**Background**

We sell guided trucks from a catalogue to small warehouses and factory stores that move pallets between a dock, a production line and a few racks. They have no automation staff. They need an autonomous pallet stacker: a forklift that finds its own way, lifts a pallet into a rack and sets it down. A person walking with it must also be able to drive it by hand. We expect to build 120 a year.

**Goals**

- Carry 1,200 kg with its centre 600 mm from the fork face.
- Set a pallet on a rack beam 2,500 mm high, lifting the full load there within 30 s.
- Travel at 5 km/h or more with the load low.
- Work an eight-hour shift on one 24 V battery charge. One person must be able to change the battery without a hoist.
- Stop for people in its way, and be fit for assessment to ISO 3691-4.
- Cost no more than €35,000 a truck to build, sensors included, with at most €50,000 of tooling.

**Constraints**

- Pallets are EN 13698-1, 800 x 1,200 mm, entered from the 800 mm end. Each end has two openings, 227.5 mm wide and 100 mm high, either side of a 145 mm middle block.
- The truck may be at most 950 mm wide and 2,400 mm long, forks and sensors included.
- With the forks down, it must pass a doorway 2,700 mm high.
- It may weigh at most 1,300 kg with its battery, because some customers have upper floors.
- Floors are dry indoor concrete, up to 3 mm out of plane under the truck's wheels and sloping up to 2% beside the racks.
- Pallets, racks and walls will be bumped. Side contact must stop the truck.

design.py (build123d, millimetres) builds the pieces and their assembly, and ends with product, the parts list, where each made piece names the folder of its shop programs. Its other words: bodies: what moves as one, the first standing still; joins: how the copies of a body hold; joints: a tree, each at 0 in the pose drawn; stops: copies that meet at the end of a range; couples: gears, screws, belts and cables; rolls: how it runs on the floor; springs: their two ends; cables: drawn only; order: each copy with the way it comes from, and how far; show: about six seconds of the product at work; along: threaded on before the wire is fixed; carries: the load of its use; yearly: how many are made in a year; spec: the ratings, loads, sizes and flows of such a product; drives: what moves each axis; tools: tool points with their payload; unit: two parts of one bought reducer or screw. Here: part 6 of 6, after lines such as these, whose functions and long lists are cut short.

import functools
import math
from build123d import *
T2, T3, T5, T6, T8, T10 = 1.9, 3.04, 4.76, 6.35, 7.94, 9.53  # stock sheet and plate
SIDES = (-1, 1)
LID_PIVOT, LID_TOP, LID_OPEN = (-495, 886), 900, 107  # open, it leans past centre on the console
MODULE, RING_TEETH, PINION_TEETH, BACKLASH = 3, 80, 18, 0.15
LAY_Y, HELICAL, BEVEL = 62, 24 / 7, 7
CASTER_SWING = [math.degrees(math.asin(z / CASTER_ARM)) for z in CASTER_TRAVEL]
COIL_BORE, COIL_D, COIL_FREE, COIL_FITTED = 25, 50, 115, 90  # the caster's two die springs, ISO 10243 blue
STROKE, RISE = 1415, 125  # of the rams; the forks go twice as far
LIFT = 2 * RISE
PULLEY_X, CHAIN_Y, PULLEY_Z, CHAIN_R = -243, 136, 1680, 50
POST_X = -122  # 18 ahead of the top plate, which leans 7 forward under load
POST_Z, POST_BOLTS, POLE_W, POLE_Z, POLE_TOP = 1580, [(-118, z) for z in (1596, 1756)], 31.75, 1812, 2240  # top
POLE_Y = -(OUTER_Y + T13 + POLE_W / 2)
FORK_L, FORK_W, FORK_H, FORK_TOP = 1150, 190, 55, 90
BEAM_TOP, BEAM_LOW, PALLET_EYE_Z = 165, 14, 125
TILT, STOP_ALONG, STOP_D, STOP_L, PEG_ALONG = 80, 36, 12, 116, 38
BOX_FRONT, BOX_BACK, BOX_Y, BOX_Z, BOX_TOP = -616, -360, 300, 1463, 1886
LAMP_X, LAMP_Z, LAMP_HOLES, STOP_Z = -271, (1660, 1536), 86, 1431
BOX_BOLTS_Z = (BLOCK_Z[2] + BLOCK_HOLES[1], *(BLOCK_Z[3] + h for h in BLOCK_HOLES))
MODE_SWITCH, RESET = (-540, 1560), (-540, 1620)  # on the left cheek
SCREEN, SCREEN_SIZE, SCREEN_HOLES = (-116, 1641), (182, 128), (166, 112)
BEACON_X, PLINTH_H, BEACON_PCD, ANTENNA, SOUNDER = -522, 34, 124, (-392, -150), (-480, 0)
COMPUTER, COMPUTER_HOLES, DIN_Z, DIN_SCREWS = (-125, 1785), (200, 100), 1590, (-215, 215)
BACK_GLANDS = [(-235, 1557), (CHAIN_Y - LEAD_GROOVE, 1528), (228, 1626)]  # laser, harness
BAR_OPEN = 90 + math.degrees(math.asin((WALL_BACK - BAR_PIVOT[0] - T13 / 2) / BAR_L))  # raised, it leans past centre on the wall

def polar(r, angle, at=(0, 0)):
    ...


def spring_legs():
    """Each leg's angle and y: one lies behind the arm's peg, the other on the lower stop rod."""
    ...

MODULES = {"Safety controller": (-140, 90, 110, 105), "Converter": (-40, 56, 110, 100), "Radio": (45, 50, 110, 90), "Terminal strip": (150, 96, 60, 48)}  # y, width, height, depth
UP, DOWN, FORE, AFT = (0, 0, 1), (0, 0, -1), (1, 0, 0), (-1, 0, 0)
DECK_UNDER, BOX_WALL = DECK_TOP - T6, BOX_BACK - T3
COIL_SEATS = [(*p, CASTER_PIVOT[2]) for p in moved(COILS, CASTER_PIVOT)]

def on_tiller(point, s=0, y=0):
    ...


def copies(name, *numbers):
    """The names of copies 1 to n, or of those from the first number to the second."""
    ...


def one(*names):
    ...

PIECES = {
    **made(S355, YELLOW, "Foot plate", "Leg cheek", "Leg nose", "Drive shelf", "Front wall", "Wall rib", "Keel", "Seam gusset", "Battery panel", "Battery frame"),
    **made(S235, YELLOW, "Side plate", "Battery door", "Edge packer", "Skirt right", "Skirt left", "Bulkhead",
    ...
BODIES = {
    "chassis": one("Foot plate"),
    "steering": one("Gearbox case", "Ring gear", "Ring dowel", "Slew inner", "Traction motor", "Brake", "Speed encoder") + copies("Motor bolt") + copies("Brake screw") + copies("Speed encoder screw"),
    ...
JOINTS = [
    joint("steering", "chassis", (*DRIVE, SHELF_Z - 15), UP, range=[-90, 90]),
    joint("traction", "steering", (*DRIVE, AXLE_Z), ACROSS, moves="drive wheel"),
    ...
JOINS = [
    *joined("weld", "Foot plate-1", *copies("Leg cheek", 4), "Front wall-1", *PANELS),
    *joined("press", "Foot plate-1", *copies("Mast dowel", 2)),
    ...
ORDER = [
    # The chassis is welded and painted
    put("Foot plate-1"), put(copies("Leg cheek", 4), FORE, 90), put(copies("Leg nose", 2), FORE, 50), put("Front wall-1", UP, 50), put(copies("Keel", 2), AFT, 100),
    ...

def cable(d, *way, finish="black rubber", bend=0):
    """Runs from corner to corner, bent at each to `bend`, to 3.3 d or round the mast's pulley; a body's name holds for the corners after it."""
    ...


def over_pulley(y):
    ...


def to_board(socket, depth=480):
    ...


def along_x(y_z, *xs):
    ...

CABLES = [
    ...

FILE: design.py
    cable(6, (-402, BACK_GLANDS[1][0], DIN_Z - 16), *along_x(BACK_GLANDS[1], -402, PULLEY_X - CHAIN_R), (PULLEY_X - CHAIN_R, BACK_GLANDS[1][0], 1580),
          *over_pulley(BACK_GLANDS[1][0]), (PULLEY_X + CHAIN_R, BACK_GLANDS[1][0], LIFT + 230), (-115, 0, LIFT + 230), *along_x((0, LIFT + PALLET_EYE_Z), -115, -68)),
    cable(7, (POST_X, POLE_Y, POLE_TOP + T6), (POST_X, POLE_Y, 1725), (-146, -320, 1700), *along_x((-306, 1684), -162, -219),
          (-219, -309, BACK_GLANDS[0][1]), (-221, -280, BACK_GLANDS[0][1]), *along_x(BACK_GLANDS[0], -232, -405),
          (-405, BACK_GLANDS[0][0], 1680), (-405, -185, 1680), (-405, -185, 1720)),
    # In the box: supplies and data
    *(cable(6, (x, y, DIN_Z - 30), (x, y, z), (x, MODULES[name][0], z), (x, MODULES[name][0], DIN_Z - 55)) for name, x, y, z in (("Converter", -376, 108, 1505), ("Safety controller", -386, 108, 1490))),
    *(cable(6, (-385, MODULES[name][0], DIN_Z + 55), (-385, MODULES[name][0], 1720)) for name in ("Converter", "Safety controller")),
    cable(5, *((-385, y, z) for y, z in ((-20, DIN_Z + 55), (-20, 1670), (30, 1670), (30, DIN_Z + 55)))),
    cable(6, (-400, 50, DIN_Z + 55), (-400, 50, 1760), (-400, -35, 1760)),
    cable(4, (*ANTENNA, BOX_TOP - 14), (*ANTENNA, 1858), (-440, ANTENNA[1], 1858), (-440, 45, 1858), (-440, 45, DIN_Z + 41)),
    cable(7, "box door", (-598, SCREEN[0] - SCREEN_SIZE[0] / 2 + 17, 1620), (-598, -272, 1620), (-598, -272, 1660), "chassis", (-585, -272, 1820), (-520, -200, 1820), *along_x((-119, 1820), -480, BOX_WALL - 62)),
    cable(5, (-402, 160, DIN_Z + 16), (-402, 160, 1680), *to_board("supply", 410)),
    cable(5, (-410, -35, 1800), (-410, 20, 1800), *to_board("bus", 410)),
    # Mode switch, reset button, beacon, sounder, lamps and stop buttons
    *(cable(5, (x, BOX_Y - 38, z), *along_x((MODULES["Safety controller"][0], z), x, BOX_WALL - MODULES["Safety controller"][3])) for x, z in (MODE_SWITCH, RESET)),
    cable(5, (BEACON_X, 0, BOX_TOP + PLINTH_H), (BEACON_X, 0, 1850), *to_board("beacon", 450)),
    cable(4, (*SOUNDER, BOX_Z), (*SOUNDER, 1700), *to_board("sounder", 440)),
    *(cable(4, (LAMP_X, s * BOX_Y, z), (LAMP_X, s * 282, z), *along_x((s * 284, notch), -330, -depth), *to_board(f"{colour} {hand}", depth))
      for s, hand in zip(SIDES, ("right", "left")) for colour, z, notch, depth in (("amber", LAMP_Z[0], LAMP_Z[0], 490), ("red", LAMP_Z[1], BOX_BOLTS_Z[0] + 6, 500))),
    *(cable(5, (LAMP_X - 2, s * (BOX_Y - 40), STOP_Z), (LAMP_X - 2, s * 238, STOP_Z), (LAMP_X - 2, s * 238, 1511), *along_x((s * 276, 1511), -325, -445),
            (-445, MODULES["Safety controller"][0] + s * 20, 1511), (-445, MODULES["Safety controller"][0] + s * 20, DIN_Z - 41)) for s in SIDES),
]

product = {
    "name": "Driverless pallet stacker",
    "yearly": 120,
    "pieces": PIECES,
    "bodies": BODIES,
    "joins": JOINS,
    "joints": JOINTS,
    "stops": [
        {"joint": "mast lift", "at": -RISE, "between": one("Ram", "Barrel")},
        {"joint": "mast lift", "at": STROKE - RISE, "between": one("Ram", "Barrel")},
        {"joint": "tiller tilt", "at": 0, "between": ["Tiller arm-1", "Stop rod-1"]},
        {"joint": "tiller tilt", "at": TILT, "between": ["Tiller arm-1", "Stop rod-2"]},
        {"joint": "lid", "at": LID_OPEN, "between": one("Battery lid", "Console")},
        {"joint": "battery bar", "at": 0, "between": one("Battery bar", "Bar peg")},
        {"joint": "battery bar", "at": BAR_OPEN, "between": one("Battery bar", "Front wall")},
        *({"joint": "tiller swivel", "at": s * 90, "between": one("Swivel peg", "Tiller column")} for s in SIDES),
        {"joint": "caster arm", "at": CASTER_SWING[0], "between": one("Caster arm", "Caster nut")},
        {"joint": "caster arm", "at": CASTER_SWING[1], "between": one("Caster arm", "Caster fork")},
    ],
    "couples": [
        {"follows": "carriage lift", "drive": "mast lift", "ratio": 1, "cable": True},
        *({"follows": f"pulley {k}", "drive": "mast lift", "ratio": -math.degrees(1 / CHAIN_R), "cable": True} for k in (1, 2)),
        {"follows": "steering pinion", "drive": "steering", "ratio": -RING_TEETH / PINION_TEETH, "between": one("Steering pinion", "Ring gear")},
        {"follows": "sensor pinion", "drive": "steering", "ratio": -RING_TEETH / PINION_TEETH, "between": one("Sensor pinion", "Ring gear")},
        {"follows": "lay shaft", "drive": "traction", "ratio": BEVEL, "between": one("Lay shaft", "Wheel shaft"), "unit": True},
        {"follows": "traction rotor", "drive": "lay shaft", "ratio": -HELICAL, "between": one("Gearbox input", "Lay shaft"), "unit": True},
    ],
    "springs": [{"copy": "Tiller spring-1", **{end: [body, list(on_tiller(polar(48, angle)).position + Vector(0, y, 0))] for end, body, (angle, y) in zip(("to", "from"), ("tiller", "tiller yoke"), spring_legs())}},
                *({"copy": f"Caster spring-{k}", "from": ["caster fork", [x, y, z + COIL_FITTED]], "to": ["caster arm", [x, y, z]]} for k, (x, y, z) in enumerate(COIL_SEATS, 1))],
    "drives": [
        {"joint": "traction", "by": one("Traction motor", "Traction rotor"), "rated": 90, "peak": 230, "speed": 828, "brake": True},
        {"joint": "steering", "by": one("Steering gearmotor", "Steering shaft"), "rated": 135, "peak": 300, "speed": 90},
        {"joint": "mast lift", "by": one("Barrel", "Ram"), "rated": 32000, "peak": 33700, "speed": 57, "brake": True},
    ],
    "tools": [{"on": "Fork-1", "at": [600, 0, FORK_TOP + LIFT], "payload_kg": 1200}],
    "rolls": {"along": list(FORE), "driven_by": "traction",
              "wheels": [["traction", "Drive tyre-1"], ["caster wheel", "Caster wheel-1"], *([f"load roller {k}", f"Load roller-{k}"] for k in range(1, 5))]},
    "carries": [{"on": copies("Fork", 2), "newtons": 11800}],
    "order": ORDER,
    # Supply rails
    #   24 V, 370 A for seconds, 150 A lasting: battery, 350 A plug, 400 A emergency disconnect, 250 A slow fuse, main contactor 350 A; 50 mm2.
    #   24 V, 310 A peak, after the main contactor: drive contactor 350 A, drive controller; 50 mm2.
    #   24 V, 50 A peak, after the main contactor: 60 A fuse, steering controller, back by the drive controller's minus stud; 16 mm2.
    #   24 V, 10 A, ahead of the contactors, so that a stop leaves the computer on: fuse, key switch, drive controller's plug, junction box, harness, terminal strip.
    #   24 V, 5 A, isolated: converter to computer, radio, screen and navigation laser. 5 V, 0.1 A: on each of the two boards.
    # Drives
    #   Traction motor, 180 A peak: drive controller, three leads of 16 mm2 that twist on the steering axis. Its sensor bearing and thermistor: feedback input of the same.
    #   Pump motor, 130 A: chopper of the drive controller, two leads of 25 mm2. Horn: an output of the same.
    #   Brake, 1.3 A, lowering valve, 1 A, and both contactors' coils: outputs of the drive controller, each led through the safety relay, where its cable ends.
    #   Steering motor, 50 A peak, with its encoder: steering controller.
    # Sensors
    #   Tiller angle, and the tiller board with throttle, keys and the belly switch's closing contact, which reverses the truck: drive controller, the latter through shaft and arm.
    #   Speed encoder, absolute steering encoder, tilt switch, the belly switch's two opening contacts, mast switch, bar switch, scanner, contact edges
    #   height encoder: each by its own cable to the junction box, then the harness to the safety controller, which tests both channels of every switch with pulses.
    #   It picks the scanner's field by speed and angle, and allows over 0.3 m/s only drive end first and while the mast switch sees the inner rail, under 500 of lift.
    #   Mode switch, on two opposed channels, and reset button with its lamp: safety controller, inside the box.
    #   Lamps, beacon and sounder: interface board.
    # Stops
    #   Both stop buttons, the edges, the scanner, overspeed, a battery bar that isn't down, a height encoder at odds with the mast switch, a turn of the mode switch and
    #   the key switch open the safety controller's two outputs, which reach the safety relay by harness and junction box. So does travel toward the operator
    #   while the belly switch is pressed or its lead is broken.
    #   The relay at once drops the drive contactor, the brake and the lowering valve. After 1 s, in which the truck steers while it brakes, it drops the main contactor
    #   and the steering controller's safe torque off. It closes again only if the mirror contacts of both contactors show them open, and the reset
    #   button is pressed and let go. Only after a stop by the scanner does the truck start by itself, with a warning, once the field has been clear for 2 s.
    #   Mode switch at hand: the scanner is muted, the computer's commands are barred, and the truck drives only while the tilt switch sees its cam; upright or flat, the
    #   tiller brakes it. At driverless, where its key comes out: scanner on, throttle barred, and a tiller pulled down stops it. Both channels alike: it stands.
    # No fans: the controllers shed their heat through their plate into the bulkhead and the battery bay, the computer through its fins.
    "cables": CABLES,
    "show": [
        {"move": {"mast lift": -RISE}, "seconds": 0.8},
        {"move": {"traction": 360}, "seconds": 1.3},
        {"move": {"mast lift": STROKE - RISE}, "seconds": 2},
        {"move": {"mast lift": 0}, "seconds": 1.4},
        {"move": {"traction": 0}, "seconds": 1.2},
        {"move": {"steering": 90, "tiller swivel": 60, "tiller tilt": 45}, "seconds": 0.9},
        {"move": {"steering": 0, "tiller swivel": 0, "tiller tilt": 0}, "seconds": 0.8},
    ],
    "spec": {"size": [2144, 858, None], "volts": 24, "run_hours": 8,
             "grams": 1000000,
             "loads": [{"joint": "tiller tilt", "newtons": 400}, {"joint": "tiller swivel", "newtons": 250}, {"in": "Tee block-1", "bar": 210}]},
}
